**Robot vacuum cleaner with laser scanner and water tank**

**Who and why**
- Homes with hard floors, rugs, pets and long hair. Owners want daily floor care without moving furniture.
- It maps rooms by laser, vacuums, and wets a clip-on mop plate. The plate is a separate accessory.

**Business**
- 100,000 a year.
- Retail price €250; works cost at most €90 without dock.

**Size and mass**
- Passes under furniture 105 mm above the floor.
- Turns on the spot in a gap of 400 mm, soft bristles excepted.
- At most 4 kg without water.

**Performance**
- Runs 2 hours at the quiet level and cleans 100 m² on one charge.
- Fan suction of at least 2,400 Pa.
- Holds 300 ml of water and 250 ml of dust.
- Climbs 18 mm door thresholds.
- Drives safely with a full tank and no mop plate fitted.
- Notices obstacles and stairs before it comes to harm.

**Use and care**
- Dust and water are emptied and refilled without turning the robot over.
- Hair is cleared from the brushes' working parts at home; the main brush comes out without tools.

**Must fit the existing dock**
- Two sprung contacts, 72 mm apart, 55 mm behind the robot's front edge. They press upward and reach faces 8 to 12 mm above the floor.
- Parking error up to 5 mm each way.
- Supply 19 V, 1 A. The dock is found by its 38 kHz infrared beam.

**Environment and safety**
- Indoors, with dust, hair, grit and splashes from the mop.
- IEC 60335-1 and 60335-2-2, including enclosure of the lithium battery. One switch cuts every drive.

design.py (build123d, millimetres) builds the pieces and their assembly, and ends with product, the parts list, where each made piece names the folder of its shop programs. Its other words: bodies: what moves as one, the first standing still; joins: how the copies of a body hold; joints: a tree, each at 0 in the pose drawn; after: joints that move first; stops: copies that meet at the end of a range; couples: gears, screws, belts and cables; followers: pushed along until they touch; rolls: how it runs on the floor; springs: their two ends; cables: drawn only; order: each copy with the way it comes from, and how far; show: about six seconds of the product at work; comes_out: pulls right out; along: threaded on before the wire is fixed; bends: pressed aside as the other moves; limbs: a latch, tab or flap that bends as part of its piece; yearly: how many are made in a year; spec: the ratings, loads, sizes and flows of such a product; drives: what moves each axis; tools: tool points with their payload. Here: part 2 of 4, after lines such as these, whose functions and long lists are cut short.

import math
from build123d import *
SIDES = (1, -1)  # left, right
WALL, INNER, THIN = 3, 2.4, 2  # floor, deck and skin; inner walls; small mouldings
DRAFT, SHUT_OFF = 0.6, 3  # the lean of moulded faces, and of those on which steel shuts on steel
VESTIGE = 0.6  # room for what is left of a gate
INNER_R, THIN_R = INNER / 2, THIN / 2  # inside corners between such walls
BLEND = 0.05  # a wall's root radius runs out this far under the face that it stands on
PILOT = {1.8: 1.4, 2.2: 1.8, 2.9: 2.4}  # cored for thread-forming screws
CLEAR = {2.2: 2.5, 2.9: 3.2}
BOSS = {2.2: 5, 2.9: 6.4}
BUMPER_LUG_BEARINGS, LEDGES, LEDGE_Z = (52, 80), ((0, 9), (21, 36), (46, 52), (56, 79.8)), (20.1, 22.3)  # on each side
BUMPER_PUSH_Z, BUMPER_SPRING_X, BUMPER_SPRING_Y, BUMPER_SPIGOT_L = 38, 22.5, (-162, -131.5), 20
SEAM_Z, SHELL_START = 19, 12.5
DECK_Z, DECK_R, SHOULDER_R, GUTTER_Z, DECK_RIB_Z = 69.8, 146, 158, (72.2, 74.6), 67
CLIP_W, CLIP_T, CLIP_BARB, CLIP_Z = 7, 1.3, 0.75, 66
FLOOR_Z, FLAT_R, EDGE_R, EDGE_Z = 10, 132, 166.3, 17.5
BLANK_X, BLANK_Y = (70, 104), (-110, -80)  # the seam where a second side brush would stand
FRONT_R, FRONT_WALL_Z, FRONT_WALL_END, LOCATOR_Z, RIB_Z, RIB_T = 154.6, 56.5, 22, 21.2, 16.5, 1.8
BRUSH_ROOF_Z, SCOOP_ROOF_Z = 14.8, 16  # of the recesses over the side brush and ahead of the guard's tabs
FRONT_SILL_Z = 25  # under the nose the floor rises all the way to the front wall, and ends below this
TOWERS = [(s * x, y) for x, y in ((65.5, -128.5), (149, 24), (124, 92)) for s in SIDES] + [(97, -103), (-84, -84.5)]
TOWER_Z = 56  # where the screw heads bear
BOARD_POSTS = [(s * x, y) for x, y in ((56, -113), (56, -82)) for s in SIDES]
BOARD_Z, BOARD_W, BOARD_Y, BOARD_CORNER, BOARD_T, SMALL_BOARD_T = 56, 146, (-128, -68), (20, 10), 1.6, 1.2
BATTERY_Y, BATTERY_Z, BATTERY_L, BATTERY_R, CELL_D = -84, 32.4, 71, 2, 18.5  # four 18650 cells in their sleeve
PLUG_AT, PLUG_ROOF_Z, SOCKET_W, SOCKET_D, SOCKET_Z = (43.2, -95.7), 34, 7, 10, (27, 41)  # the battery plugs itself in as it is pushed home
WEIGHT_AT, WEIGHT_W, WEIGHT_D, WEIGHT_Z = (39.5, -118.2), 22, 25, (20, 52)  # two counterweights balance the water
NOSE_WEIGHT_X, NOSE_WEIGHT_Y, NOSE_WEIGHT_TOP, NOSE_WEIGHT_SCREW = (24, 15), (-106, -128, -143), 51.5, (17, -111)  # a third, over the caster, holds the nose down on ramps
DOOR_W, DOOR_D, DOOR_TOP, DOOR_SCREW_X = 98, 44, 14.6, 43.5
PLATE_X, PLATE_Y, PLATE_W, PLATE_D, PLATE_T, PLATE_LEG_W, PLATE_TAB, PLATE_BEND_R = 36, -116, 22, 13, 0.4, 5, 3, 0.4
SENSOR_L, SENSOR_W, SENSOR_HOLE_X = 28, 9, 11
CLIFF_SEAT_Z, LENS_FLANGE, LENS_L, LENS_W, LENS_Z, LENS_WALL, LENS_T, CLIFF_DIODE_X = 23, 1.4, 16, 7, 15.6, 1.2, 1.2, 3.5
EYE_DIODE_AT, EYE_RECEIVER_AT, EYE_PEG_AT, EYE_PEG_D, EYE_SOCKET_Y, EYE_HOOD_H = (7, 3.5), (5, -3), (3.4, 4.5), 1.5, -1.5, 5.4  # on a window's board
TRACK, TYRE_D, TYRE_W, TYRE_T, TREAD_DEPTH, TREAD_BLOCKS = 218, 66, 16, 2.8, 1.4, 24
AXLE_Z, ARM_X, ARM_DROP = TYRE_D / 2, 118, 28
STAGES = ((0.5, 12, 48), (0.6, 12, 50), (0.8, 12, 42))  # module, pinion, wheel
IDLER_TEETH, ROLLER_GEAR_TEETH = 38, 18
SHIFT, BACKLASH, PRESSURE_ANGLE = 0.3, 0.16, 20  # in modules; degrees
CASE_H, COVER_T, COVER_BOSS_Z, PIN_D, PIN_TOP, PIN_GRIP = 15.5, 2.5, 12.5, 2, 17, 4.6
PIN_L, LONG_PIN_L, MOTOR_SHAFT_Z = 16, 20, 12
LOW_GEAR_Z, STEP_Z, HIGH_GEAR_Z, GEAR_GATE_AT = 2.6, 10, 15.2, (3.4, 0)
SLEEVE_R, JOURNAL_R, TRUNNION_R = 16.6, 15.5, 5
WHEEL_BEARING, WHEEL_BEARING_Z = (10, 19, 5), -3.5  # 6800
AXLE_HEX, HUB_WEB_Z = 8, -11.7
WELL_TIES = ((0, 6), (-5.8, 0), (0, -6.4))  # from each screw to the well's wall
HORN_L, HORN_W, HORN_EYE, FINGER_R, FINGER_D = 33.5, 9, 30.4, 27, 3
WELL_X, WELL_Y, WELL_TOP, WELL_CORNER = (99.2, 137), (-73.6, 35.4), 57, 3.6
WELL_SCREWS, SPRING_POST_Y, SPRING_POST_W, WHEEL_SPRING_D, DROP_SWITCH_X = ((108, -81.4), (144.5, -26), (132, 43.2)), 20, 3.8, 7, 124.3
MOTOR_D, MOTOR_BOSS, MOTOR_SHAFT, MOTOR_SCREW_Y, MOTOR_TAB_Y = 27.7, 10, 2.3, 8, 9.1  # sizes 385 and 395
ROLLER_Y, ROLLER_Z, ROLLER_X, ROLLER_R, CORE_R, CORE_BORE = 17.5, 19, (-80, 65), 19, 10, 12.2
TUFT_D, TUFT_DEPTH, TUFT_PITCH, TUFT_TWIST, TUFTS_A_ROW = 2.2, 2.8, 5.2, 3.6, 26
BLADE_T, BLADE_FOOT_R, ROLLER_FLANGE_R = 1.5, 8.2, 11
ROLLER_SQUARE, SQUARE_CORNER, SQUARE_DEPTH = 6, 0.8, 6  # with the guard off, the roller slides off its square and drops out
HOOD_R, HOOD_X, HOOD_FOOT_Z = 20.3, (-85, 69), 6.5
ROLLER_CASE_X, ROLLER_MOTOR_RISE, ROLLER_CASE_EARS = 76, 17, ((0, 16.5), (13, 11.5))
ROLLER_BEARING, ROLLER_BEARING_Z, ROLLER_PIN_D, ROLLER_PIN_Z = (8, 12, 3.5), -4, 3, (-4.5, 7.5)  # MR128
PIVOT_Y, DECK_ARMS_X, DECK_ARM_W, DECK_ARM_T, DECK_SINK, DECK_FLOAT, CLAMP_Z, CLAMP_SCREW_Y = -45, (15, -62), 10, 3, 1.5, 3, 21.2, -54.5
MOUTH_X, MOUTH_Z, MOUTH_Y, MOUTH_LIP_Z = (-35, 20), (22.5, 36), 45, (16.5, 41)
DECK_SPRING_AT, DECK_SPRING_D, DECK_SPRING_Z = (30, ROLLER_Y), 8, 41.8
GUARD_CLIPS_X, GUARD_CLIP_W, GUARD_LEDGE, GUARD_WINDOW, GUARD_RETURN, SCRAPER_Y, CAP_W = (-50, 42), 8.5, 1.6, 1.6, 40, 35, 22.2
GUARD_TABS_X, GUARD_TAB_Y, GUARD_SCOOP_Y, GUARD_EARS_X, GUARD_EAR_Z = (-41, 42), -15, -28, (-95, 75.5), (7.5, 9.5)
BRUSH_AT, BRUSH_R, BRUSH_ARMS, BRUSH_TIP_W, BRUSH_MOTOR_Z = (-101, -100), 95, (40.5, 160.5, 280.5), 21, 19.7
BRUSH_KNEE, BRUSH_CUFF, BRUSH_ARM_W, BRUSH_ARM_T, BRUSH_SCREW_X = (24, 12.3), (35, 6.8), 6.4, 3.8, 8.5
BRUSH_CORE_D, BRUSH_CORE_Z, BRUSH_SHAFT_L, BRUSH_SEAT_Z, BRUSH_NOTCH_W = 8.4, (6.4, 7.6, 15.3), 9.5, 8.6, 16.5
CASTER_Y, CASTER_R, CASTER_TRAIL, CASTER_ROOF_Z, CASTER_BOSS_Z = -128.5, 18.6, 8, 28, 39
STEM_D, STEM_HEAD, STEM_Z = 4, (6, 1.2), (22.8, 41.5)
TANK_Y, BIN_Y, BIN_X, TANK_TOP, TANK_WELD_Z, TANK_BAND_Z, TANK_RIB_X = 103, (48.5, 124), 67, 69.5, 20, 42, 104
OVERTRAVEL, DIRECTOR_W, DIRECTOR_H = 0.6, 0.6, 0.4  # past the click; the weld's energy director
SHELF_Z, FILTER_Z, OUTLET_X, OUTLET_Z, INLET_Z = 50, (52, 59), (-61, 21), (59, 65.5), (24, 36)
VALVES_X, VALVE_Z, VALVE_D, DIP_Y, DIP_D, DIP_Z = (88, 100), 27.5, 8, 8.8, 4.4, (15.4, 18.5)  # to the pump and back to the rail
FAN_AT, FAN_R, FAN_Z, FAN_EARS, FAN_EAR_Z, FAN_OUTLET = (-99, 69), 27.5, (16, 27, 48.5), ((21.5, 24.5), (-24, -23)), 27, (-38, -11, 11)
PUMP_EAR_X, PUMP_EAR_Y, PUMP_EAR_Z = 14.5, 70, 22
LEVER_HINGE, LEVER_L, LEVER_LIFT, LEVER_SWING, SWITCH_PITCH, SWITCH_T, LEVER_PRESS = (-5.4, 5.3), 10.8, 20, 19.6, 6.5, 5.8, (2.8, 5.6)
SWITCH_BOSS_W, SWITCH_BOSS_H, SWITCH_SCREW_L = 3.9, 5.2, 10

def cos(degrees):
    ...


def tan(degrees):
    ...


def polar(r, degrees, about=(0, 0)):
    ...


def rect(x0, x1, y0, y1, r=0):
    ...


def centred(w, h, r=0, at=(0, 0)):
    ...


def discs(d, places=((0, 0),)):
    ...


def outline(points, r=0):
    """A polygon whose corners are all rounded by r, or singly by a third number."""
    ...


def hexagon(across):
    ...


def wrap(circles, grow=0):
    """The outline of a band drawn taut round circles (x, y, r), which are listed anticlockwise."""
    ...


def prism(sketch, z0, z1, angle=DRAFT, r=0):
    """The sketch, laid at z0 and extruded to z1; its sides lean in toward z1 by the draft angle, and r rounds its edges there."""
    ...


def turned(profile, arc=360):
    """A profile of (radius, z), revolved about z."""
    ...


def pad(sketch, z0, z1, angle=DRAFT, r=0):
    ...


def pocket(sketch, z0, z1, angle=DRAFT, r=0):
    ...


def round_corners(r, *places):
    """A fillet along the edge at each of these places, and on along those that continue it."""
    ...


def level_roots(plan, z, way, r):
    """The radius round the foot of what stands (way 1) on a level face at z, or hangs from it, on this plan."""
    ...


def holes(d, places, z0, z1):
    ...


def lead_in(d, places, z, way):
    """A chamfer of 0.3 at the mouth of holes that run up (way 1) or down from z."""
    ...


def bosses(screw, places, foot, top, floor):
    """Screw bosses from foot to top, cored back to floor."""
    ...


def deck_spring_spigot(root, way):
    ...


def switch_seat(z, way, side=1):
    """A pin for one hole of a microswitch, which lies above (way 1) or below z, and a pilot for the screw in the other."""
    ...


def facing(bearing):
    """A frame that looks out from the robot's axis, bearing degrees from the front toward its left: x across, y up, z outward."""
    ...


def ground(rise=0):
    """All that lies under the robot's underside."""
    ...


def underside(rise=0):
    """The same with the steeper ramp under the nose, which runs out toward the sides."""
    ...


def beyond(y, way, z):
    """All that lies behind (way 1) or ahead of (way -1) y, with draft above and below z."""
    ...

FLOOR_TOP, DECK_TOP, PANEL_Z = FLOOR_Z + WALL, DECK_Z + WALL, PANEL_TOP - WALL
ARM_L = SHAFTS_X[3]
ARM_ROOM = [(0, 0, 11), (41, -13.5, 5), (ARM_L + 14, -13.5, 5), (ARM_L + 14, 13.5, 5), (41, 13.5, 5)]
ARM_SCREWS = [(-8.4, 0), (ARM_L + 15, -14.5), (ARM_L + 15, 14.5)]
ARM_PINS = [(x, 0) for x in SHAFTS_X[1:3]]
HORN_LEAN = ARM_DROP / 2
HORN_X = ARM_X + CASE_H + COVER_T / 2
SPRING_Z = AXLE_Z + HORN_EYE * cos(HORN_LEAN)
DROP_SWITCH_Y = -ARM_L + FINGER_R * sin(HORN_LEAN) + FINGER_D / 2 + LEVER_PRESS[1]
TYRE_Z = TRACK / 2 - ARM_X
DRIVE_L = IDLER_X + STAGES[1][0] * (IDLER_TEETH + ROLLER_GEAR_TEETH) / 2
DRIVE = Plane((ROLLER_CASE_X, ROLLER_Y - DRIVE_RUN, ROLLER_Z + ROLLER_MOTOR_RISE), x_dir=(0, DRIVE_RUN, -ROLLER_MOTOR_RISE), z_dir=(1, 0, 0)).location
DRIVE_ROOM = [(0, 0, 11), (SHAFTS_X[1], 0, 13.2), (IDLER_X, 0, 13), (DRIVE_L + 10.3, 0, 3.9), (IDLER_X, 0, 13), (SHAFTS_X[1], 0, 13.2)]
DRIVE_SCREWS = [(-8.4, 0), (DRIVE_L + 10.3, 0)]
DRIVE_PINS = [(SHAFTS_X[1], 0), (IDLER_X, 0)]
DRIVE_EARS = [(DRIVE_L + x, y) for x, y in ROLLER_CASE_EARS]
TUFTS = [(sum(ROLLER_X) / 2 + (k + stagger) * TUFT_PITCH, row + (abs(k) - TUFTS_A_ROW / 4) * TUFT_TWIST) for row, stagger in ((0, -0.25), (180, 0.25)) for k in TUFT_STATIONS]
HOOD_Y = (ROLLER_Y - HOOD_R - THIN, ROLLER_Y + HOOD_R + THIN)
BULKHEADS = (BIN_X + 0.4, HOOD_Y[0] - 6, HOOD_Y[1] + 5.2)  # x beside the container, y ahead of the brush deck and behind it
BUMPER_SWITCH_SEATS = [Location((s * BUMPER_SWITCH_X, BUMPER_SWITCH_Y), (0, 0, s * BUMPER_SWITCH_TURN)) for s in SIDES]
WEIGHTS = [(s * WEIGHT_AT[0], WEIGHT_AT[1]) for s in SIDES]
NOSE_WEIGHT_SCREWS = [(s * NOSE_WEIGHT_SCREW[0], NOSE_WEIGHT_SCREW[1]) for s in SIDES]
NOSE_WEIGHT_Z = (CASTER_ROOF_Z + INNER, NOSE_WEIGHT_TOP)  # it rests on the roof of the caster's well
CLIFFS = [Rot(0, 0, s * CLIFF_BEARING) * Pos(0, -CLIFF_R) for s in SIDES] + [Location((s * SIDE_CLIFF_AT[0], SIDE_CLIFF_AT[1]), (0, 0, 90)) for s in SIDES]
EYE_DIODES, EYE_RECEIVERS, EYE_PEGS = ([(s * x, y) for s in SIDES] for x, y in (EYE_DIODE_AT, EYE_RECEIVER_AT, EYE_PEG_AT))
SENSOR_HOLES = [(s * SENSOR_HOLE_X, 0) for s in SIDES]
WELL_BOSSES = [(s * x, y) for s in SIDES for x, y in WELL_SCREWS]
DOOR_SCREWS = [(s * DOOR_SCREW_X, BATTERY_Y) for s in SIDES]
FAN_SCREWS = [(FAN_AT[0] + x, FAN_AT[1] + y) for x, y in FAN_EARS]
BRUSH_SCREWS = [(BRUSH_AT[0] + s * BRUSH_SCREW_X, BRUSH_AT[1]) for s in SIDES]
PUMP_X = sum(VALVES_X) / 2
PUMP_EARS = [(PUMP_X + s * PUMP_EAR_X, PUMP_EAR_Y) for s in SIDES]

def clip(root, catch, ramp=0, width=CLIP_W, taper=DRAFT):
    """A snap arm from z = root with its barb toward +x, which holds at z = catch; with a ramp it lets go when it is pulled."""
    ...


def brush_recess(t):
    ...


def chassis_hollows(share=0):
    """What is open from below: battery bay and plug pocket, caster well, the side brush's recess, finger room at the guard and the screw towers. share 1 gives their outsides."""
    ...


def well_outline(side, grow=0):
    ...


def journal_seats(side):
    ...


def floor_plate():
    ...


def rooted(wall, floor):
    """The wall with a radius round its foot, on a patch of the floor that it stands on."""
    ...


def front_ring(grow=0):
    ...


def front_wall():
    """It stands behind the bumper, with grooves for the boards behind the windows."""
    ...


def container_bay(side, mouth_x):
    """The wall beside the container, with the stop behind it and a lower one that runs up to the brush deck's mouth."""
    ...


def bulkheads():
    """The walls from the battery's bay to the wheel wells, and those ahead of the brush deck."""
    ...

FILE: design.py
def inner_walls():
    """Wheel wells, the container's bay, the bulkheads and the floor's ribs."""
    x, front, _ = BULKHEADS
    with BuildPart() as walls:
        for wall in bulkheads():
            add(wall)
        for side, mouth_x in zip(SIDES, (MOUTH_X[1] + 7, -MOUTH_X[0] + 7)):
            add(container_bay(side, mouth_x))
            pad(well_outline(side, INNER), FLOOR_Z, AXLE_Z)
            for (u, v), (du, dv) in zip(WELL_SCREWS, WELL_TIES):
                pad(centred(abs(du) or RIB_T, abs(dv) or RIB_T, at=(side * (u + du / 2), v + dv / 2)), FLOOR_Z, AXLE_Z)
            for bearing, arc in ((102, 14), (124.5, 5)):  # these locate the shell
                add(Rot(0, 0, side * bearing - 90 - arc / 2) * turned([(162.8, EDGE_Z), (164.8, EDGE_Z), (164.7, LOCATOR_Z), (162.9, LOCATOR_Z)], arc))
        pad(discs(31.4, [BRUSH_AT]) & discs(2 * FRONT_R - WALL), BRUSH_MOTOR_Z - 3, 40)  # sleeve for the side brush's motor
        with BuildSketch(mode=Mode.PRIVATE) as ribs:
            for u in (-84, 34, 50):
                add(rect(u - RIB_T / 2, u + RIB_T / 2, BATTERY_Y + DOOR_D / 2 + 1, front - 1))
            for side in SIDES:
                add(rect(side * (x + 1), side * 116, 46, 46 + RIB_T))
                add(rect(side * 70, side * (70 + RIB_T), -112, WELL_Y[0]))
                add(rect(side * 114.2, side * 116, WELL_Y[1] + 1, 47))
        pad(ribs.sketch, FLOOR_Z, RIB_Z)
        with BuildSketch(mode=Mode.PRIVATE) as exhaust:  # these lead the fan's air to the right vent
            for (u0, v0), (u1, v1) in (((-127, 54), (-154, 43)), ((-128, 84), (-134, 87))):
                add(wrap([(u0, v0, WALL / 2), (u1, v1, WALL / 2)]))
        for wall in prism(exhaust.sketch, FLOOR_Z, SHELF_Z).solids():
            add(rooted(wall, underside(WALL)) & prism(discs(2 * 162.7), 0, DECK_Z, 0))
        pocket(well_outline(1, INNER + 0.2) + well_outline(-1, INNER + 0.2), AXLE_Z, SHELF_Z + 1, -DRAFT)  # room for the wheel covers
    return walls.part


def drive_posts():
    """The brush deck's saddles, and the bosses for its clamps, the fan and the pump."""
    with BuildPart() as posts:
        with Locations(*[(x, PIVOT_Y) for x in DECK_ARMS_X]):
            for side in SIDES:
                pad(rect(side * (DECK_ARM_W / 2 + 0.2), side * (DECK_ARM_W / 2 + 3.4), -5, 5), FLOOR_Z, CLAMP_Z)
            with Locations(Plane.YZ.location):
                pocket(rect(-2.1, 2.1, ROLLER_Z - 2.1, 30, 2), -10, 10, 0)
        bosses(2.9, [(x, CLAMP_SCREW_Y) for x in DECK_ARMS_X], FLOOR_Z, CLAMP_Z, FLOOR_TOP)
        bosses(2.9, FAN_SCREWS, FLOOR_Z, FAN_EAR_Z - 1.5, FLOOR_TOP + 1)
        bosses(2.9, PUMP_EARS, FLOOR_Z, PUMP_EAR_Z, FLOOR_TOP)
    return rooted(posts.part, prism(discs(2 * EDGE_R), 0, FLOOR_TOP, 0))


def chassis_fittings():
    """The other bosses and seats that stand on the floor."""
    with BuildPart() as fittings:
        with Locations(*CLIFFS):
            pad(centred(LENS_L + 3.6, LENS_W + 2.8, 2), FLOOR_Z, CLIFF_SEAT_Z)
            bosses(2.2, SENSOR_HOLES, FLOOR_Z, CLIFF_SEAT_Z, CLIFF_SEAT_Z - 6)
        for side, seat in zip(SIDES, BUMPER_SWITCH_SEATS):
            with Locations((side * BUMPER_SPRING_X, BUMPER_SPRING_Y[1])):  # the bumper springs' seats, which flare to lead them in
                pad(outline([(s * x, y) for s in SIDES for x, y in ((5.1, 2), (5.1, -1.5), (6.1, -4), (4.3, -4), (3, -0.3))[::s]]), FLOOR_Z, BUMPER_PUSH_Z + 3.5)
            with Locations(seat):
                pad(centred(12, SWITCH_BOSS_W + 0.2, 1), FLOOR_Z, BUMPER_PUSH_Z - SWITCH_T / 2)
                switch_seat(BUMPER_PUSH_Z - SWITCH_T / 2, 1, side)
        with Locations(*WEIGHTS):  # the battery bay's wall keeps the counterweights from turning on these cradles
            pad(centred(RIB_T, 19) + centred(18, RIB_T, at=(0, 9.2)) + centred(18, RIB_T, at=(0, -9.2)), FLOOR_Z, WEIGHT_Z[0])
        bosses(2.9, WEIGHTS, FLOOR_Z, WEIGHT_Z[0], FLOOR_TOP)
        bosses(2.9, NOSE_WEIGHT_SCREWS, FLOOR_Z, NOSE_WEIGHT_Z[0], FLOOR_TOP)
        pocket(discs(CLEAR[2.9], NOSE_WEIGHT_SCREWS), NOSE_WEIGHT_Z[0], NOSE_WEIGHT_Z[0] - 9)  # the screws grip only below this
        with Locations(*[(x, PIVOT_Y) for x in DECK_ARMS_X]):  # the brush deck's lower stops
            pad(centred(DECK_ARM_W, 2, at=(0, 28)), FLOOR_Z, ROLLER_Z - DECK_ARM_T / 2 - 29 * tan(DECK_SINK))
        bosses(2.9, BOARD_POSTS, BOARD_Z - 11, BOARD_Z, BOARD_Z - 10)
        pad(discs(BOSS[2.9] + 0.5, WELL_BOSSES), FLOOR_Z, AXLE_Z)
        pad(discs(BOSS[2.9] + 0.2, DOOR_SCREWS), DOOR_TOP, DOOR_TOP + 9.5)
        pad(discs(STEM_D + 4.6, [(0, CASTER_Y)]), CASTER_ROOF_Z, CASTER_BOSS_Z)
    return fittings.part


def chassis_openings():
    """What is cut from above, and through the floor."""
    with BuildPart() as openings:
        pad(centred(SOCKET_W + 0.2, SOCKET_D + 0.2, at=PLUG_AT), PLUG_ROOF_Z, PLUG_ROOF_Z + INNER, 0)
        add(prism(discs(PILOT[2.9], WELL_BOSSES), AXLE_Z, FLOOR_Z, 0.5) - ground(THIN))
        pad(discs(PILOT[2.9], DOOR_SCREWS), DOOR_TOP, DOOR_TOP + 9.5, 0)
        pad(discs(CLEAR[2.9], TOWERS), TOWER_Z, TOWER_Z + INNER, 0)
        pad(discs(STEM_D + 0.2, [(0, CASTER_Y)]), FLOOR_Z, CASTER_BOSS_Z, 0)
        pad(discs(STEM_D + 0.8, [(0, CASTER_Y)]), CASTER_ROOF_Z - 1.2, CASTER_ROOF_Z, 15)  # closes the stem's grip ring as it goes in
        add(prism(rect(*BLANK_X, *BLANK_Y, 3) - rect(BLANK_X[0] + 0.8, BLANK_X[1] - 0.8, BLANK_Y[0] + 0.8, BLANK_Y[1] - 0.8, 2.2), FLOOR_Z - 1, SEAM_Z, 0) & underside(0.4))
        pad(discs(7.2, [BRUSH_AT]) + discs(3.3, BRUSH_SCREWS), FLOOR_Z, BRUSH_MOTOR_Z, 0)
        pad(discs(26.2, [BRUSH_AT]), FRONT_WALL_Z, BRUSH_MOTOR_Z, r=0.5)  # the corner's radius stays inside the motor's
        with Locations(Rot(0, 0, math.degrees(math.atan2(BRUSH_AT[1], BRUSH_AT[0])))):  # the side brush's motor stands in a notch of the front wall
            pad(centred(16, BRUSH_NOTCH_W, at=(FRONT_R, 0)), FRONT_WALL_Z, LEDGE_Z[1])
        with Locations(*CLIFFS):
            pad(centred(LENS_L + 0.3, LENS_W + 0.3, 1), CLIFF_SEAT_Z, FLOOR_Z)
        for side in SIDES:
            add(prism(well_outline(side, 0.25), AXLE_Z, FLOOR_Z - 1) - (underside(WALL) & prism(rect(-200, 200, -100, -58), 0, AXLE_Z, 0)) - brush_recess(INNER))
            with Locations(*[(side * PLATE_X + leg * (PLATE_W / 2 + 0.25), PLATE_Y) for leg in SIDES]):
                pad(centred(1.6, PLATE_LEG_W + 0.4), FLOOR_Z, FLOOR_TOP, 0)
        end = WELL_X[0] - INNER - 1.2
        pad(rect(HOOD_X[0] - 3, HOOD_X[1] + 3, HOOD_Y[0] - 5.5, HOOD_Y[1] + 5, 2) + rect(HOOD_X[1], end, HOOD_Y[0] - 8, HOOD_Y[1] - 2, 2) + rect(-end, 0, ROLLER_Y - 13, ROLLER_Y + 13, 2), FLOOR_Z, FLOOR_TOP + INNER_R, 0)
        with Locations(Plane.XZ.location):
            pad(outline([(PUMP_X + x, z) for x, z in ((-11.6, VALVE_Z - 5.6), (11.6, VALVE_Z - 5.6), (12.1, 70), (-12.1, 70))], 2), -TANK_Y - 1, -TANK_Y + 5, 0)
    return openings.part


def chassis_roots():
    """The radii at the feet of the battery's bay, the caster's well, the towers, the wheel wells and the front wall."""
    door, battery, plug, caster, _, *others = chassis_hollows(1 - BLEND / INNER)
    floor, inside = underside(WALL), prism(discs(2 * FRONT_R - WALL), 0, FRONT_SILL_Z, 0)
    well = rooted(prism(well_outline(-1, INNER - BLEND), FLOOR_Z, FRONT_SILL_Z), floor)
    front = rooted(front_ring(BLEND), floor & inside) & inside & prism(rect(-200, 200, -200, FRONT_WALL_END - 0.5), FLOOR_TOP, FRONT_WALL_Z, 0)
    posts = [post for post in Part(others).solids() if post.center().Y < 0]  # those behind stand at the rim, where the floor levels off
    return [*[rooted(wall, floor) for wall in (door, plug, caster, *posts)], well, well.mirror(Plane.YZ), front,
            rooted(battery, prism(centred(DOOR_W, DOOR_D + 4, at=(0, BATTERY_Y)), 0, DOOR_TOP + INNER, 0))]


def raised_roots():
    """The radii where walls cross the roofs of the door's recess, of a finger scoop and of the side brush's recess, and inside the wheel wells' front walls."""
    (y0, y1), front, x = (WELL_Y[0] - 1.85, WELL_Y[0] + 0.85), BULKHEADS[1], GUARD_TABS_X[0]
    with BuildPart() as well:
        pad(rect(WELL_X[0] + 1, WELL_X[1] - 1, WELL_Y[0] - 1.5, WELL_Y[0] + 2), FLOOR_Z, SEAM_Z + 1, 0)
        add(prism(rect(0, 200, WELL_Y[0] - 0.15, 0), DECK_Z, 0, 0) - Pos(0, 0, -BLEND) * underside(WALL), mode=Mode.SUBTRACT)
        fillet([edge for edge in well.edges() if abs(edge.center().Y - WELL_Y[0] + 0.15) < 0.01 and WELL_X[0] + 2 < edge.center().X < WELL_X[1] - 2 and edge.center().Z < SEAM_Z], INNER_R)
        add(underside(WALL - 1), mode=Mode.SUBTRACT)
    return [*[level_roots(rect(s * (BATTERY_L / 2 + WALL), s * (DOOR_W / 2 + 0.6), y0, y1, 0.5), DOOR_TOP + INNER, 1, INNER_R) for s in SIDES],
            level_roots(rect(x - 10.6, x + 10.6, front - WALL + 0.15, front - 1.5, 0.5), SCOOP_ROOF_Z + INNER, 1, INNER_R),
            level_roots(rect(BRUSH_AT[0] - 7, BRUSH_AT[0] + 7, y0, y0 + 1.2, 0.5), BRUSH_ROOF_Z + INNER, 1, INNER_R),
            well.part, well.part.mirror(Plane.YZ) - brush_recess(INNER / 2)]


def make_chassis():
    with BuildPart() as chassis:
        add(floor_plate())
        add(chassis_hollows(1))
        for root in chassis_roots():
            add(root)
        pad(rect(-163, 163, -1, INNER) - rect(2 - FRONT_R, FRONT_R - 2, -5, 5), FLOOR_Z, LOCATOR_Z)  # closes the floor's edge behind the bumper's ends
        add(turned([(FRONT_R - 0.3, 0), (200, 0), (200, 60), (FRONT_R - 0.1, 60), (FRONT_R - 0.1, SEAM_Z)]) - beyond(0, 1, SEAM_Z), mode=Mode.SUBTRACT)  # room for the bumper
        add(front_wall())
        add(inner_walls())
        add(chassis_fittings())
        add(drive_posts())
        add(chassis_hollows(), mode=Mode.SUBTRACT)
        pad(discs(STEM_D + 3, [(0, CASTER_Y)]), CASTER_ROOF_Z, CASTER_ROOF_Z - 1.2, 0)  # thrust face; it and the bore are greased
        add(chassis_openings(), mode=Mode.SUBTRACT)
        for root in raised_roots():
            add(root)
        for side in SIDES:
            journal_seats(side)
        add([underside(), beyond(TANK_Y - OVERTRAVEL + 0.08, 1, FLOOR_Z)], mode=Mode.SUBTRACT)
    return chassis.part


def make_battery_door():
    with BuildPart() as door:
        pad(centred(DOOR_W, DOOR_D, 3.8), FLOOR_Z, DOOR_TOP)
        pocket(centred(DOOR_W - 3.2, DOOR_D - 3.2, 2.2), DOOR_TOP, FLOOR_Z + THIN)
        screws = [(x, 0) for x, y in DOOR_SCREWS]
        pad(discs(9.4, screws), FLOOR_Z, DOOR_TOP)
        pocket(discs(6.2, screws), FLOOR_Z, DOOR_TOP - THIN)
        holes(CLEAR[2.9], screws, FLOOR_Z, DOOR_TOP)
    return door.part


def make_charging_plate(folded=True):
    """Its underside lies on z = 0. Its legs go up through the floor, and their ends are then folded over."""
    half, top, t, r = PLATE_W / 2, WALL + 2 * PLATE_T, PLATE_T, PLATE_BEND_R
    straight = top - r - t + math.pi / 2 * (r + t / 2) + PLATE_TAB - r - t
    with BuildPart() as plate:
        with BuildSketch(Plane.XZ):
            height = top if folded else 2 * straight
            add(rect(-half, half, 0, height, r + t))
            add(rect(t - half, half - t, t, height - t, r), mode=Mode.SUBTRACT)
            add(rect(PLATE_TAB - half, half - PLATE_TAB, top / 2, top) if folded else rect(-half, half, straight, height), mode=Mode.SUBTRACT)
        extrude(amount=PLATE_LEG_W / 2, both=True)
        pad(centred(PLATE_W - 4, PLATE_D, 2), 0, t, 0)
    return plate.part


def make_counterweight():
    """Two of them keep the caster on a level floor when the tank is full to the brim."""
    with BuildPart() as weight:
        pad(centred(WEIGHT_W, WEIGHT_D, 1), *WEIGHT_Z, 0)
        holes(CLEAR[2.9], [(0, 0)], *WEIGHT_Z)
    return weight.part


def make_nose_weight():
    """It keeps the caster down on a ramp as well, and clears the boss of the caster's stem."""
    (wide, narrow), (rear, step, front) = NOSE_WEIGHT_X, NOSE_WEIGHT_Y
    with BuildPart() as weight:
        pad(outline([(-wide, rear), (-wide, step), (-narrow, step), (-narrow, front), (narrow, front), (narrow, step), (wide, step), (wide, rear)], 1), *NOSE_WEIGHT_Z, 0)
        holes(STEM_D + 6.6, [(0, CASTER_Y)], *NOSE_WEIGHT_Z)
        holes(CLEAR[2.9], NOSE_WEIGHT_SCREWS, *NOSE_WEIGHT_Z)
    return weight.part


LENS_FLOOR = LENS_Z - CLIFF_SEAT_Z + LENS_T


def lens_room(play=0):
    return centred(LENS_L - 2 * (LENS_WALL + play), LENS_W - 2 * (LENS_WALL + play), 0.5)


def make_cliff_lens():
    with BuildPart() as lens:
        pad(centred(SENSOR_L, SENSOR_W, 2), 0, LENS_FLANGE, 0)
        pad(centred(LENS_L, LENS_W, 0.9), 0, LENS_Z - CLIFF_SEAT_Z)
        pocket(lens_room(), LENS_FLANGE, LENS_FLOOR)
        pocket(centred(LENS_L - 2 * (LENS_WALL - VESTIGE), 2.4, 0.5), LENS_FLANGE, 0, 0)  # room for the baffle's gate, either way round
        holes(CLEAR[2.2], SENSOR_HOLES, 0, LENS_FLANGE)
    return lens.part


def make_cliff_baffle():
    """Opaque, from the board down to the window: one tube for the emitter and one for the receiver.."""
    with BuildPart() as baffle:
        pad(lens_room(0.05), LENS_FLANGE, LENS_FLOOR)
        pocket(Sketch([centred(4.2, 2.3, 0.4, (s * CLIFF_DIODE_X, 0)) for s in SIDES]), LENS_FLANGE, LENS_FLOOR)
    return baffle.part


def make_eye_hood():
    """Opaque: its tubes keep the window's reflection off the obstacle sensor, and its middle wall parts the two receivers of the dock's beam.."""
    with BuildPart() as hood_:
        pad(rect(-11.2, 11.2, -7.4, 6, 1), 0, EYE_HOOD_H)
        for diode, receiver in zip(EYE_DIODES, EYE_RECEIVERS):
            side = math.copysign(1, receiver[0])
            pocket(centred(3.4, 2.6, 0.5, diode), 0, EYE_HOOD_H)
            pocket(rect(side * 0.6, side * 10, receiver[1] - 3.2, receiver[1] + 3.2, 0.5), 0, EYE_HOOD_H)
        pocket(rect(-2.2, 2.2, 1.4, 4.8, 0.5), 0, EYE_HOOD_H)
        pad(discs(EYE_PEG_D + 0.06, EYE_PEGS), 0, -SMALL_BOARD_T, 0)
    return hood_.part


# Gears and their cases


def teeth(module, count, shift):
    """Involute teeth. A pinion (positive shift) has a tooth on +x, a wheel has a gap there."""
    involute = lambda a: math.degrees(tan(a)) - a
    pitch_r = module * count / 2
    base_r, root_r, tip_r = pitch_r * cos(PRESSURE_ANGLE), pitch_r - module * (1.25 - shift), pitch_r + module * (0.95 + shift)
    foot_r = max(base_r, root_r)
    at_base = math.degrees((math.pi / 2 + 2 * shift * tan(PRESSURE_ANGLE) - BACKLASH / 2) / count) + involute(PRESSURE_ANGLE)
    flank = [(r, at_base - involute(math.degrees(math.acos(base_r / r)))) for r in (foot_r, (foot_r + tip_r) / 2, tip_r)]
    step, edges = 360 / count, []
    for middle in (step * (k + 0.5 * (shift < 0)) for k in range(count)):
        rising, falling = [polar(r, middle - a) for r, a in flank], [polar(r, middle + a) for r, a in flank[::-1]]
        gap = [polar(root_r, middle + flank[0][1]), polar(root_r, middle + step - flank[0][1])]
        lands = [falling[-1], *gap, polar(foot_r, middle + step - flank[0][1])] if root_r < foot_r else gap
        edges += [Edge.make_three_point_arc(*rising), Edge.make_line(rising[-1], falling[0]), Edge.make_three_point_arc(*falling), *map(Edge.make_line, lands, lands[1:])]
    with BuildSketch() as sketch:
        add(Face(Wire(edges)))
    return sketch.sketch


def pinion(stage):
    return teeth(STAGES[stage][0], STAGES[stage][1], SHIFT)


def gear_wheel(stage):
    return teeth(STAGES[stage][0], STAGES[stage][2], -SHIFT)


def make_motor_pinion():
    with BuildPart() as gear:
        pad(pinion(0), 5.2, STEP_Z + 0.1, 0)
        pad(discs(4.4), STEP_Z + 0.1, MOTOR_SHAFT_Z + 1, 0)  # it is pressed on until this cap meets the shaft's end
        holes(MOTOR_SHAFT - 0.06, [(0, 0)], 5, MOTOR_SHAFT_Z)
        lead_in(MOTOR_SHAFT - 0.06, [(0, 0)], 5.2, 1)
    return gear.part

def make_first_gear():
    with BuildPart() as gear:
        pad(gear_wheel(0), 5.8, STEP_Z, 0)
        pocket(discs(19) - wrap([(0, 0, 3.2), (*GEAR_GATE_AT, 1.1)]), 5.8, STEP_Z - THIN, 0)  # the hub's nose takes the gate, clear of the thrust face
        pad(pinion(1), STEP_Z, HIGH_GEAR_Z + 0.1, 0)
        holes(PIN_D + 0.15, [(0, 0)], 5, CASE_H)
    return gear.part


def make_second_gear():
    with BuildPart() as gear:
        pad(gear_wheel(1), STEP_Z + 0.5, HIGH_GEAR_Z - 0.3, 0)
        pocket(discs(24) - discs(6.4), HIGH_GEAR_Z - 0.3, STEP_Z + 0.5 + THIN, 0)
        pad(discs(5.4), HIGH_GEAR_Z - 0.3, HIGH_GEAR_Z + 0.1, 0)
        pad(pinion(2), LOW_GEAR_Z, STEP_Z + 0.5, 0)
        holes(PIN_D + 0.15, [(0, 0)], 0, CASE_H)
    return gear.part


def make_axle_gear():
    bore, _, width = WHEEL_BEARING
    with BuildPart() as gear:
        pad(gear_wheel(2), LOW_GEAR_Z + 0.3, STEP_Z, 0)
        pocket(discs(26) - discs(9.6), STEP_Z, LOW_GEAR_Z + 0.3 + INNER, 1)
        pad(discs(9.6), STEP_Z, CASE_H - 0.3, 1)
        pad(discs(8.2), CASE_H - 0.3, CASE_H + COVER_T - 0.5, 0)  # runs in the cover
        pad(discs(bore + 2.4), LOW_GEAR_Z + 0.3, WHEEL_BEARING_Z + width, 0)
        pad(discs(bore + 0.06), WHEEL_BEARING_Z + width, WHEEL_BEARING_Z + 0.6, 0)
        pad(discs(bore + 0.06), WHEEL_BEARING_Z + 0.6, WHEEL_BEARING_Z + 0.1, 30)
        pad(hexagon(AXLE_HEX), WHEEL_BEARING_Z + 0.1, HUB_WEB_Z)
        pocket(discs(5.2), CASE_H + COVER_T - 0.5, WHEEL_BEARING_Z + 2)
        pocket(discs(PILOT[2.9]), HUB_WEB_Z, 0, 0.5)
    return gear.part


def make_idler():
    with BuildPart() as gear:
        pad(teeth(STAGES[1][0], IDLER_TEETH, -SHIFT), STEP_Z + 0.5, HIGH_GEAR_Z - 0.3, 0)
        pocket(discs(17) - discs(6.4), HIGH_GEAR_Z - 0.3, STEP_Z + 0.5 + THIN, 0)
        pad(discs(5.4), HIGH_GEAR_Z - 0.3, HIGH_GEAR_Z + 0.1, 0)
        holes(PIN_D + 0.15, [(0, 0)], 0, CASE_H)
    return gear.part


def make_roller_gear():
    bore, _, width = ROLLER_BEARING
    end, square = ROLLER_X[1] - SQUARE_DEPTH - ROLLER_CASE_X, centred(ROLLER_SQUARE, ROLLER_SQUARE, SQUARE_CORNER)
    with BuildPart() as gear:
        pad(teeth(STAGES[1][0], ROLLER_GEAR_TEETH, SHIFT), STEP_Z + 0.3, HIGH_GEAR_Z + 0.1, 0)
        pad(discs(5.6), HIGH_GEAR_Z + 0.1, CASE_H + COVER_T - 0.3, 0)  # runs in the cover
        pad(discs(bore + 1.5), STEP_Z + 0.3, ROLLER_BEARING_Z + width)
        pad(discs(bore + 0.06), ROLLER_BEARING_Z + width, ROLLER_BEARING_Z, 0)
        pad(discs(bore + 0.06), ROLLER_BEARING_Z, ROLLER_BEARING_Z - 0.4, 15)
        pad(square, ROLLER_BEARING_Z - 0.4, end, 0.5)
        chamfer(gear.faces().sort_by(Axis.Z)[0].edges(), 0.3)
        pocket(discs(3.4), CASE_H + COVER_T - 0.3, -2)
        pocket(discs(2.4), end, -4)
    return gear.part


def gear_case(room, screws, pins, thrust_z, pin_lengths):
    """A tub for a 385 motor and its gears; each pin bottoms in a boss that ends at its gear's thrust face."""
    pad(wrap(room, THIN), 0, CASE_H)
    pocket(wrap(room, 0.15), CASE_H, THIN, r=THIN_R)
    ties = [Location((x, y), (0, 0, 180 if x < 0 else math.copysign(45, y) * bool(y))) * rect(1.5, 4.6, -1.6, 1.6) for x, y in screws]
    pad(wrap(room, 1) & Sketch(ties), THIN, COVER_BOSS_Z)
    bosses(2.2, screws, THIN, COVER_BOSS_Z, THIN)
    for pin, z, length in zip(pins, thrust_z, pin_lengths):
        foot, mouth_z = PIN_TOP - length, min(z, PIN_TOP - PIN_L + PIN_GRIP)
        pad(discs(4.7, [pin]), THIN, z)
        if foot < 0:
            pad(discs(4.7, [pin]), 0, foot - 1.2)
        if z > mouth_z + THIN:
            pocket(discs(PIN_D + 0.7, [pin]), z, mouth_z, 0.4)
        holes(PIN_D - 0.02, [pin], foot, CASE_H)  # a light press, which the glass-filled boss bears; the cover keeps the pin in
        lead_in(PIN_D - 0.02, [pin], mouth_z, -1)
    holes(MOTOR_BOSS + 0.1, [(0, 0)], 0, THIN)
    holes(2.8, [(0, s * MOTOR_SCREW_Y) for s in SIDES], 0, THIN)


def gear_cover(room, screws, pins, shaft_x, shaft_d):
    top = CASE_H + COVER_T
    pad(wrap(room, THIN), CASE_H, top, 0)
    pad(wrap(room) - wrap(room, -1), CASE_H, CASE_H - 0.5, 0)  # the lip that locates it and keeps the grease in
    add(prism(discs(7, screws), CASE_H, COVER_BOSS_Z) & prism(wrap(room), CASE_H, COVER_BOSS_Z))
    pocket(discs(4.6, screws), top, COVER_BOSS_Z + 1.8)
    holes(CLEAR[2.2], screws, COVER_BOSS_Z, top)
    holes(PIN_D + 0.05, pins, CASE_H, top - 0.9)
    lead_in(PIN_D + 0.05, pins, CASE_H, 1)
    holes(shaft_d, [(shaft_x, 0)], CASE_H, top)
    lead_in(shaft_d, [(shaft_x, 0)], CASE_H, 1)


def make_wheel_gear_case():
    _, outside, _ = WHEEL_BEARING
    axle, wall_z = [(ARM_L, 0)], WELL_X[0] + 0.1 - ARM_X
    with BuildPart() as case:
        pad(discs(2 * SLEEVE_R), THIN, 0, 0)
        gear_case(ARM_ROOM, ARM_SCREWS, ARM_PINS, (5.6, LOW_GEAR_Z - 0.2), (PIN_L, LONG_PIN_L))
        with BuildPart():  # the sleeve round the motor is the arm's inner journal
            pad(discs(2 * SLEEVE_R), 0, wall_z, 1)
            pad(discs(2 * JOURNAL_R + 0.1), wall_z, wall_z - 2.9, 1)
            pocket(discs(MOTOR_D + 0.9), wall_z - 2.9, 0, 0.8, 0.8)  # the corner's radius stays inside the motor's
        pad(discs(outside + 4.2, axle), 0, WHEEL_BEARING_Z - 1.8)
        round_corners(THIN_R, (ARM_L + outside / 2 + 2.1, 0, 0))
        holes(outside - 0.08, axle, WHEEL_BEARING_Z, THIN)  # seat of the 6800 bearing
        lead_in(outside - 0.08, axle, THIN, -1)
        holes(outside - 3.4, axle, WHEEL_BEARING_Z - 1.8, WHEEL_BEARING_Z)
    return case.part


def make_left_gear_cover():
    top = CASE_H + COVER_T
    with BuildPart() as cover:
        with Locations(Rot(0, 0, HORN_LEAN)):  # the horn takes the spring, and its finger works the drop switch
            pad(rect(-HORN_W / 2, HORN_W / 2, 9, HORN_L, 2), CASE_H, top, 0)
            holes(2, [(1.6, HORN_EYE)], CASE_H, top)
            pad(discs(FINGER_D + 0.1, [(0, FINGER_R)]), CASE_H, CASE_H - 7)
        gear_cover(ARM_ROOM, ARM_SCREWS, ARM_PINS, ARM_L, 8.4)
        pad(discs(2 * TRUNNION_R + 1.8), top, WELL_X[1] - ARM_X, 0)
        pad(discs(2 * TRUNNION_R), top, top + 3.6, 0)
        pocket(discs(2 * TRUNNION_R - 4), top + 3.6, top - 0.5)
    return cover.part


def make_right_gear_cover():
    return mirror(make_left_gear_cover(), Plane.XZ)


def make_wheel_hub():
    z0, z1, rim_r, web = TYRE_Z - TYRE_W / 2, TYRE_Z + TYRE_W / 2, TYRE_D / 2 - TYRE_T, HUB_WEB_Z - THIN
    with BuildPart() as hub:
        add(turned([(CLEAR[2.9] / 2, web), (rim_r - 2.2, web), (rim_r - 2.1, z0), (rim_r - 0.2, z0), (rim_r, HUB_WEB_Z), (rim_r - 0.3, z1), (rim_r - 2, z1), (rim_r - 2.2, HUB_WEB_Z),
                    (6.5, HUB_WEB_Z), (6.3, WHEEL_BEARING_Z), (CLEAR[2.9] / 2, WHEEL_BEARING_Z)]))
        round_corners(THIN_R, (0, rim_r - 2.2, web), (0, rim_r - 2.2, HUB_WEB_Z), (0, 6.5, HUB_WEB_Z))
        pocket(hexagon(AXLE_HEX + 0.1), WHEEL_BEARING_Z, HUB_WEB_Z)
        with PolarLocations(0, 6):  # room for the axle's gate, whichever way it goes in
            holes(1.9, [GEAR_GATE_AT], HUB_WEB_Z, HUB_WEB_Z - VESTIGE)
        pad(discs(11) - discs(7.4), web, z0 + 0.4, 0)
        with PolarLocations(0, 6):
            pad(rect(5, rim_r - 1.5, -0.7, 0.7), web, z0 + 0.4, 0)
    return hub.part


def make_tyre():
    z0, z1, r, rim_r, step = TYRE_Z - TYRE_W / 2, TYRE_Z + TYRE_W / 2, TYRE_D / 2, TYRE_D / 2 - TYRE_T, 360 / TREAD_BLOCKS
    with BuildPart() as tyre:
        add(turned([(rim_r - 0.2, z0), (r - 0.8, z0), (r, z0 + 0.8), (r, z1 - 0.8), (r - 0.8, z1), (rim_r - 0.3, z1), (rim_r, HUB_WEB_Z)]))
        for side in SIDES:  # two grooves part three rows of blocks
            pocket(discs(TYRE_D + 2) - discs(TYRE_D - 2 * TREAD_DEPTH), TYRE_Z + side * 3, TYRE_Z + side * 4.2, 0)
        middle = outline([(-1.9, -3.4), (0.5, -3.4), (2.3, 0), (0.5, 3.4), (-1.9, 3.4), (-0.1, 0)])
        shoulders = outline([(-2, 3.8), (0.4, 3.8), (2, 9), (-0.4, 9)]) + outline([(-2, -3.8), (-0.4, -9), (2, -9), (0.4, -3.8)])
        for notch, phase in ((middle, 0), (shoulders, step / 2)):
            with Locations(*[Pos(0, 0, TYRE_Z) * facing(phase + k * step) for k in range(TREAD_BLOCKS)]):
                pocket(notch, r - TREAD_DEPTH + 0.1, r + 1, 0)
    return tyre.part


def wheel_cover_body(inset):
    """The outside of the left wheel cover, or with an inset its inside: a deck over the gear case, and an arch over the tyre."""
    foot, r = AXLE_Z - bool(inset), THIN - inset / 2
    with BuildPart() as body:
        pad(well_outline(1, INNER - 0.2 - inset), foot, WELL_TOP - inset, r=r)
        with BuildPart() as arch:
            with Locations(Plane.YZ.location):
                pad(discs(TYRE_D + 7 - 2 * inset, [(0, AXLE_Z)]), WELL_X[0] - 5, ARM_X + 5, 0)
            add(prism(rect(WELL_X[0] - INNER + 0.2 + inset, ARM_X + 2.8 - inset, -40, 40), foot, DECK_Z), mode=Mode.INTERSECT)
            pocket(centred(400, 400), 0, AXLE_Z + 20, 0)
            fillet(arch.edges().filter_by(lambda edge: edge.geom_type != GeomType.LINE), r)
    return body.part


def hook_window(lap=0):
    """The mould reaches the spring's hook through it."""
    return rect(HORN_X - SPRING_POST_W / 2, HORN_X + SPRING_POST_W / 2, SPRING_POST_Y + 2 - lap, SPRING_POST_Y + 4.2)


def make_left_wheel_cover():
    reach = (WELL_TOP - AXLE_Z) * tan(HORN_LEAN) + HORN_W / 2 / cos(HORN_LEAN)  # of the horn's edge, from the pivot
    with BuildPart() as cover:
        add(wheel_cover_body(0))
        for (x, y), (u, v) in zip(WELL_SCREWS, WELL_TIES):
            pad(wrap([(x, y, 3.6), (x + u, y + v, 3.5)]), AXLE_Z, AXLE_Z + INNER, 0)
        add(wheel_cover_body(THIN), mode=Mode.SUBTRACT)
        holes(CLEAR[2.9], WELL_SCREWS, AXLE_Z, AXLE_Z + INNER)
        journal_seats(1)
        pad(rect(HORN_X - 6, WELL_X[1] + 1, -1, 1), WELL_TOP - THIN, AXLE_Z + ARM_ROOM[3][1] + ARM_ROOM[3][2] + THIN, 0)  # the arm's upper stop
        pocket(rect(HORN_X - 8.8, HORN_X + 1.7, -ARM_L - reach - 2, -ARM_L + reach), WELL_TOP - THIN - THIN_R, WELL_TOP, 0)  # its rear end is the lower stop
        with Locations(Plane.YZ.location):  # the spring's hook, over a window for the mould
            y, z = SPRING_POST_Y, SPRING_Z
            pad(outline([(y - 2.2, WELL_TOP), (y + 2, WELL_TOP), (y + 2.1, z + 0.8), (y + 3.6, z + 0.8), (y + 3.6, z + 2.6), (y - 2, z + 2.6)]), HORN_X - 2.2, HORN_X + 2.2, 0)
        add(prism(centred(6, 14, at=(HORN_X, SPRING_POST_Y)), WELL_TOP, DECK_Z, 0) - prism(centred(SPRING_POST_W, 20, at=(HORN_X, SPRING_POST_Y)), WELL_TOP, DECK_Z, SHUT_OFF), mode=Mode.SUBTRACT)
        pocket(hook_window(), WELL_TOP - THIN - THIN_R, WELL_TOP, 0)
        with Locations((DROP_SWITCH_X, DROP_SWITCH_Y)):
            pad(discs(SWITCH_BOSS_W, [(SWITCH_PITCH / 2, 0)]), WELL_TOP - THIN, WELL_TOP - SWITCH_BOSS_H)
            switch_seat(WELL_TOP, 1)
    return cover.part


def make_right_wheel_cover():
    return mirror(make_left_wheel_cover(), Plane.YZ)


# Brush deck and roller


def make_roller_gear_case():
    _, outside, _ = ROLLER_BEARING
    shaft = [(DRIVE_L, 0)]
    with BuildPart() as case:
        for ear in DRIVE_EARS:
            pad(wrap([(*ear, 3.8), (DRIVE_L, 0, 7)]), 0, THIN, 0)
        gear_case(DRIVE_ROOM, DRIVE_SCREWS, DRIVE_PINS, (5.6, STEP_Z + 0.3), (PIN_L, PIN_L))
        holes(CLEAR[2.9], DRIVE_EARS, 0, THIN)
        pad(discs(outside + 4, shaft), 0, HOOD_X[1] - THIN - ROLLER_CASE_X)  # pilot in the deck's end wall
        round_corners(THIN_R, (DRIVE_L + outside / 2 + 2, 0, 0))
        holes(outside - 0.06, shaft, ROLLER_BEARING_Z, THIN)  # seat of the MR128 bearing
        lead_in(outside - 0.06, shaft, THIN, -1)
        holes(outside - 1.4, shaft, ROLLER_BEARING_Z - THIN, ROLLER_BEARING_Z)
        pocket(discs(outside, shaft), HOOD_X[1] - THIN - ROLLER_CASE_X, ROLLER_BEARING_Z - THIN)
    return case.part


def make_roller_gear_cover():
    with BuildPart() as cover:
        gear_cover(DRIVE_ROOM, DRIVE_SCREWS, DRIVE_PINS, DRIVE_L, 5.8)
    return cover.part


def hood(inset):
    """The outside of the roller's hood, or with an inset its inside."""
    r, (x0, x1) = HOOD_R + THIN - inset, HOOD_X
    plan = rect(x0 + inset, x1 - inset, ROLLER_Y - r, ROLLER_Y + r)
    with BuildPart() as body:
        with Locations(Plane.YZ.location):
            pad(discs(2 * r, [(ROLLER_Y, ROLLER_Z)]), x0 - 1, x1 + 1, 0)
        add(prism(rect(x0 + inset, x1 - inset, -40, 80), ROLLER_Z, 50), mode=Mode.INTERSECT)
        pad(plan, ROLLER_Z, HOOD_FOOT_Z, -DRAFT if inset else DRAFT)
        if inset:
            fillet([edge for edge in body.edges() if edge.center().Z > HOOD_FOOT_Z + 1 and abs(edge.center().Z - ROLLER_Z) > 1], THIN_R)
    return body.part


def mouth():
    return Plane.XZ * prism(rect(*MOUTH_X, *MOUTH_Z, 3), -MOUTH_Y, -ROLLER_Y - 5)


def make_brush_deck():
    z0, z1 = ROLLER_Z - DECK_ARM_T / 2, ROLLER_Z + DECK_ARM_T / 2
    with BuildPart() as deck:
        add(hood(0))
        pad(rect(MOUTH_X[0] - 2.8, MOUTH_X[1] + 2.8, ROLLER_Y + 5, MOUTH_Y), ROLLER_Z, MOUTH_Z[1] + 2.6)
        for lip in MOUTH_LIP_Z:  # its flange stays on the gasket as the deck rises and sinks
            pad(rect(MOUTH_X[0] - 2.8, MOUTH_X[1] + 2.8, MOUTH_Y - THIN, MOUTH_Y), ROLLER_Z, lip)
        pad(discs(DECK_SPRING_D + 1, [DECK_SPRING_AT]), DECK_SPRING_Z - THIN, DECK_SPRING_Z)
        deck_spring_spigot(DECK_SPRING_Z, 1)
        for x in DECK_ARMS_X:
            pad(rect(x - DECK_ARM_W / 2, x + DECK_ARM_W / 2, PIVOT_Y - 3.5, HOOD_Y[0] + 1), z0, z1, 0)
            pad(rect(x - 0.9, x + 0.9, PIVOT_Y + 19, HOOD_Y[0] + 3), z1, z1 + 6)
            with Locations(Plane.YZ.location):
                pad(discs(4, [(PIVOT_Y, ROLLER_Z)]), x - DECK_ARM_W / 2 - 3.4, x + DECK_ARM_W / 2 + 3.4, 0)
        for x in GUARD_CLIPS_X:  # ledges for the guard's clips
            pad(rect(x - 5, x + 5, HOOD_Y[0] - GUARD_LEDGE, HOOD_Y[1] + GUARD_LEDGE), ROLLER_Z - THIN, ROLLER_Z, 0)
        add(hood(THIN), mode=Mode.SUBTRACT)
        add(mouth(), mode=Mode.SUBTRACT)
        with Locations(DRIVE):
            bosses(2.9, DRIVE_EARS, HOOD_X[1] - 1 - ROLLER_CASE_X, 0, HOOD_X[1] - 1 - ROLLER_CASE_X)
            holes(ROLLER_BEARING[1] + 4.1, [(DRIVE_L, 0)], -11, 0)
        with Locations(Plane.YZ.location):  # the bearing cap's notch, through which the roller's end slides out
            half = CAP_W / 2 + 0.1
            pocket(outline([(ROLLER_Y + y, z) for y, z in ((-half - 0.25, 4), (half + 0.25, 4), (half, ROLLER_Z + half), (-half, ROLLER_Z + half))]), HOOD_X[0] - 1, HOOD_X[0] + THIN + 1, 0)
    return deck.part


def make_deck_clamp():
    gap = CLAMP_Z - ROLLER_Z - DECK_ARM_T / 2 / cos(DECK_FLOAT)
    with BuildPart() as clamp:  # its rear edge is the deck's upper stop
        pad(rect(-DECK_ARM_W / 2 - 3.4, DECK_ARM_W / 2 + 3.4, CLAMP_SCREW_Y - PIVOT_Y - 4, gap / tan(DECK_FLOAT), 2), 0, INNER, 0)
        holes(CLEAR[2.9], [(0, CLAMP_SCREW_Y - PIVOT_Y)], 0, INNER)
    return clamp.part


def guard_clip_places():
    reach = HOOD_R + THIN + GUARD_LEDGE + 0.05
    return [Location((x, ROLLER_Y + s * reach), (0, 0, -90 * s)) for x in GUARD_CLIPS_X for s in SIDES]


def clip_window():
    """The mould reaches the barb through it."""
    return rect((HOOD_FOOT_Z - ROLLER_Z) * tan(DRAFT), GUARD_WINDOW, -GUARD_CLIP_W / 2, GUARD_CLIP_W / 2)


def guard_ears():
    """The plans of the two ears at the guard's ends, each with that of the post that carries it."""
    posts = [(x - side * 0.2, x - side * (0.2 + THIN)) for x, side in zip(HOOD_X, SIDES)]
    return [[rect(x0, x, ROLLER_Y - 9, ROLLER_Y + 9) for x in (tip, x1)] for (x0, x1), tip in zip(posts, GUARD_EARS_X)]


def make_roller_guard():
    z0, z1 = HOOD_FOOT_Z - THIN, HOOD_FOOT_Z
    with BuildPart() as guard:
        pad(rect(HOOD_X[0] - 2.2, HOOD_X[1] + 2.2, HOOD_Y[0] - 4, HOOD_Y[1] + 4, 3), z0, z1, 0)
        pocket(rect(ROLLER_X[0] - 0.8, ROLLER_X[1] + 0.8, ROLLER_Y - 15.6, ROLLER_Y + 15.6, 2), z0, z1, 0)
        for x in GUARD_TABS_X:  # a fingertip hooks behind each tab and pulls the guard off its clips
            pad(rect(x - 8, x + 8, GUARD_TAB_Y, HOOD_Y[0], 2), z0, z1, 0)
        pad(rect(ROLLER_X[0] - 2, ROLLER_X[1] + 2, SCRAPER_Y + BLADE_T, SCRAPER_Y + BLADE_T + 1.5), z0, z0 - 2.4, 0)  # backs the scraper
        for ear, post in guard_ears():
            pad(post, z1, GUARD_EAR_Z[1], 0)
            pad(ear, *GUARD_EAR_Z, 0)
        pad(guard_ears()[0][1], GUARD_EAR_Z[1], ROLLER_Z - 4.5)  # holds the bearing cap in
        pad(rect(HOOD_X[0] - 1, HOOD_X[0] + THIN - 0.1, ROLLER_Y - 9, ROLLER_Y + 9), z1, ROLLER_Z - CAP_W / 2 - 0.1, 0)  # and up
        with Locations((sum(HOOD_X) / 2, ROLLER_Y)):  # pegs in the hood's corners locate it
            with GridLocations(HOOD_X[1] - HOOD_X[0] - 3 * THIN - 0.2, 2 * HOOD_R - 4.2, 2, 2):
                pad(centred(THIN, 4, 0.9), z1, z1 + 3, 3)
        with Locations(*guard_clip_places()):  # each lets go at about 8 N
            add(clip(z1, ROLLER_Z, CLIP_BARB / tan(GUARD_RETURN), GUARD_CLIP_W, SHUT_OFF))
            pocket(clip_window(), z1, z0, -1)
    return guard.part


def make_scraper():
    with BuildPart() as scraper:
        pad(rect(ROLLER_X[0] - 2, ROLLER_X[1] + 2, 0, HOOD_FOOT_Z - THIN, 0.5), 0, BLADE_T, 0)
    return scraper.part


def tuft_places():
    return [Pos(0, 0, z) * Rot(0, 0, a) * Rot(0, 90, 0) for z, a in TUFTS]


def make_roller_core(drilled=True):
    (z0, z1), middle, r, floor = ROLLER_X, sum(ROLLER_X) / 2, TUFT_D / 2, CORE_R - TUFT_DEPTH
    with BuildPart() as core:
        pad(discs(2 * CORE_R), z0 + THIN, z1 - THIN, 0)
        for end in (z0, z1):
            pocket(discs(CORE_BORE), end, middle, 0.5)
        for side in SIDES:  # grooves for the blades
            pocket(rect(-BLADE_T / 2, BLADE_T / 2, side * BLADE_FOOT_R, side * (CORE_R + 1)), z0, z1, 0)
        if drilled:
            with Locations(*tuft_places()):
                add(turned([(0, floor - r / tan(59)), (r, floor), (r, CORE_R + 1), (0, CORE_R + 1)]), mode=Mode.SUBTRACT)  # blind: the tuft is driven to the floor
    return core.part


def roller_end():
    """A flange on z = 0 to 2 with a spigot below it, which is solvent-glued into the core."""
    pad(discs(2 * ROLLER_FLANGE_R), 0, THIN, 0)
    pad(discs(CORE_BORE - 0.12), 0, -8, 0.5)


def make_roller_coupling():
    with BuildPart() as coupling:
        roller_end()
        pocket(centred(ROLLER_SQUARE, ROLLER_SQUARE, SQUARE_CORNER - 0.1), THIN, THIN - SQUARE_DEPTH - 0.8, 0.5)
        pocket(centred(ROLLER_SQUARE + 0.8, ROLLER_SQUARE + 0.8, SQUARE_CORNER + 0.3), THIN, THIN - 0.5, 45)  # lead-in
    return coupling.part


def make_roller_journal():
    with BuildPart() as journal:
        roller_end()
        pocket(discs(CORE_BORE - 3.2) - discs(ROLLER_PIN_D + 3.2), -8, 0)
        holes(ROLLER_PIN_D - 0.04, [(0, 0)], ROLLER_PIN_Z[0], THIN)
        lead_in(ROLLER_PIN_D - 0.04, [(0, 0)], THIN, -1)
    return journal.part


CAP_PLATE_Z = (ROLLER_X[0] - HOOD_X[0] - THIN, ROLLER_X[0] - HOOD_X[0])  # from the roller's end


def make_bearing_cap():
    z0, z1 = CAP_PLATE_Z
    with BuildPart() as cap:
        pad(centred(CAP_W, CAP_W, 1), z0, z1, 0)
        pad(discs(2 * ROLLER_FLANGE_R - 0.4) - discs(2 * ROLLER_FLANGE_R - 2.8), z0, 0.6, 0)  # hair shield
        pad(discs(7), z0, 0.15, 0)
        pad(discs(7), z1, z1 + 1, 0)
        holes(ROLLER_PIN_D + 0.15, [(0, 0)], 0, z1 + 1)
        lead_in(ROLLER_PIN_D + 0.15, [(0, 0)], 0.15, 1)
    return cap.part


def make_roller_blade():
    with BuildPart() as blade:
        pad(rect(ROLLER_X[0] + THIN + 1.8, ROLLER_X[1] - THIN - 1.8, BLADE_FOOT_R, ROLLER_R - 0.02, 0.5), -BLADE_T / 2, BLADE_T / 2, 0)
    return blade.part


def make_roller_tuft():
    with BuildPart() as tuft:
        add(turned([(0, CORE_R - TUFT_DEPTH), (TUFT_D / 2 + 0.02, CORE_R - TUFT_DEPTH), (TUFT_D / 2 + 0.02, CORE_R + 0.2), (2.3, ROLLER_R - 0.15), (0, ROLLER_R)]))
    return tuft.part


# Side brush and caster


def make_side_tuft():
    """Along +x from the brush's axis, bent to the floor as it runs."""
    (r0, z0), (r1, z1), strands = BRUSH_KNEE, BRUSH_CUFF, 7
    fall = (z0 - z1) / (r1 - r0)
    with BuildPart() as tuft:
        with BuildSketch(Plane.XZ):
            with BuildLine():
                under = [(r1 - 6, z1 + 6 * fall - 1), (r1 + 1, z1 - fall - 1), (r1 + 26, 0.2), (BRUSH_R, 0.2)]
                over = [(r1 - 6, z1 + 6 * fall + 1), (r1 + 1, z1 - fall + 1), (r1 + 26, 2.4), (BRUSH_R, 2.4)]
                for side in (under, over):
                    Line(*side[:2])
                    Bezier(side[1], (r1 + 11.5, side[2][1]), side[2])
                    Line(*side[2:])
                Line(under[0], over[0])
                Line(under[-1], over[-1])
            make_face()
        extrude(amount=BRUSH_TIP_W, both=True)
        with BuildSketch() as fan:
            with BuildLine():
                for side in SIDES:
                    Line((r1 - 6, side * 2), (r1 + 12, side * 2))
                    Bezier((r1 + 12, side * 2), (BRUSH_R - 24, side * 2.4), (BRUSH_R, side * BRUSH_TIP_W / 2))
                Line((r1 - 6, 2), (r1 - 6, -2))
                Line((BRUSH_R, BRUSH_TIP_W / 2), (BRUSH_R, -BRUSH_TIP_W / 2))
            make_face()
            for y in (BRUSH_TIP_W * (k / strands - 0.5) for k in range(1, strands)):
                Polygon((BRUSH_R - 22, y * 0.45), (BRUSH_R + 1, y - 0.5), (BRUSH_R + 1, y + 0.5), align=None, mode=Mode.SUBTRACT)
        extrude(fan.sketch, 20, mode=Mode.INTERSECT)
    return tuft.part


def make_brush_core():
    """Rigid, in the soft hub: it takes the gearmotor's 4 mm D shaft and a screw, and drives the hub by three vanes.."""
    (z0, z1, z2), shaft_end = BRUSH_CORE_Z, BRUSH_MOTOR_Z - BRUSH_SHAFT_L
    with BuildPart() as core:
        pad(discs(13), z0, z1, 0)
        pad(discs(BRUSH_CORE_D), z1, z2)
        with PolarLocations(0, 3):
            pad(rect(3, 6.3, -0.7, 0.7), z1, z1 + 1.6, 0)
        pocket(discs(4.06) & rect(-3, 1.53, -3, 3), z2, shaft_end, 0)
        lead_in(4.06, [(0, 0)], z2, -1)
        holes(2.2, [(0, 0)], BRUSH_SEAT_Z, shaft_end)
        holes(4.6, [(0, 0)], z0, BRUSH_SEAT_Z)
    return core.part


def make_side_brush_hub():
    (r0, z0), (r1, z1), half = BRUSH_KNEE, BRUSH_CUFF, BRUSH_ARM_T / 2
    with BuildPart() as hub:
        add(turned([(3.5, 7), (6, 7), (6.4, 6.6), (11, 8.4), (13, z0 - half), (13.2, z0), (13, z0 + half), (11, z0 + half), (10.6, z0 - 0.6), (3.5, z0 - 2.6)]))
        with Locations(*[Rot(0, 0, a) * Plane.XZ.location for a in BRUSH_ARMS]):
            pad(outline([(12, z0 - half + 0.3), (r0, z0 - half + 0.3), (r0 + 4, z0 - half - 2.2), (r1, z1 - half), (r1, z1 + half), (r0, z0 + half), (12, z0 + half)]), -BRUSH_ARM_W / 2, BRUSH_ARM_W / 2, 0)
        add(make_brush_core(), mode=Mode.SUBTRACT)
        with Locations(*[Rot(0, 0, a) for a in BRUSH_ARMS]):
            add(make_side_tuft(), mode=Mode.SUBTRACT)
    return hub.part


def make_felt_ring():
    with BuildPart() as ring:
        pad(discs(10.6) - discs(4.2), 0, 2, 0)
    return ring.part
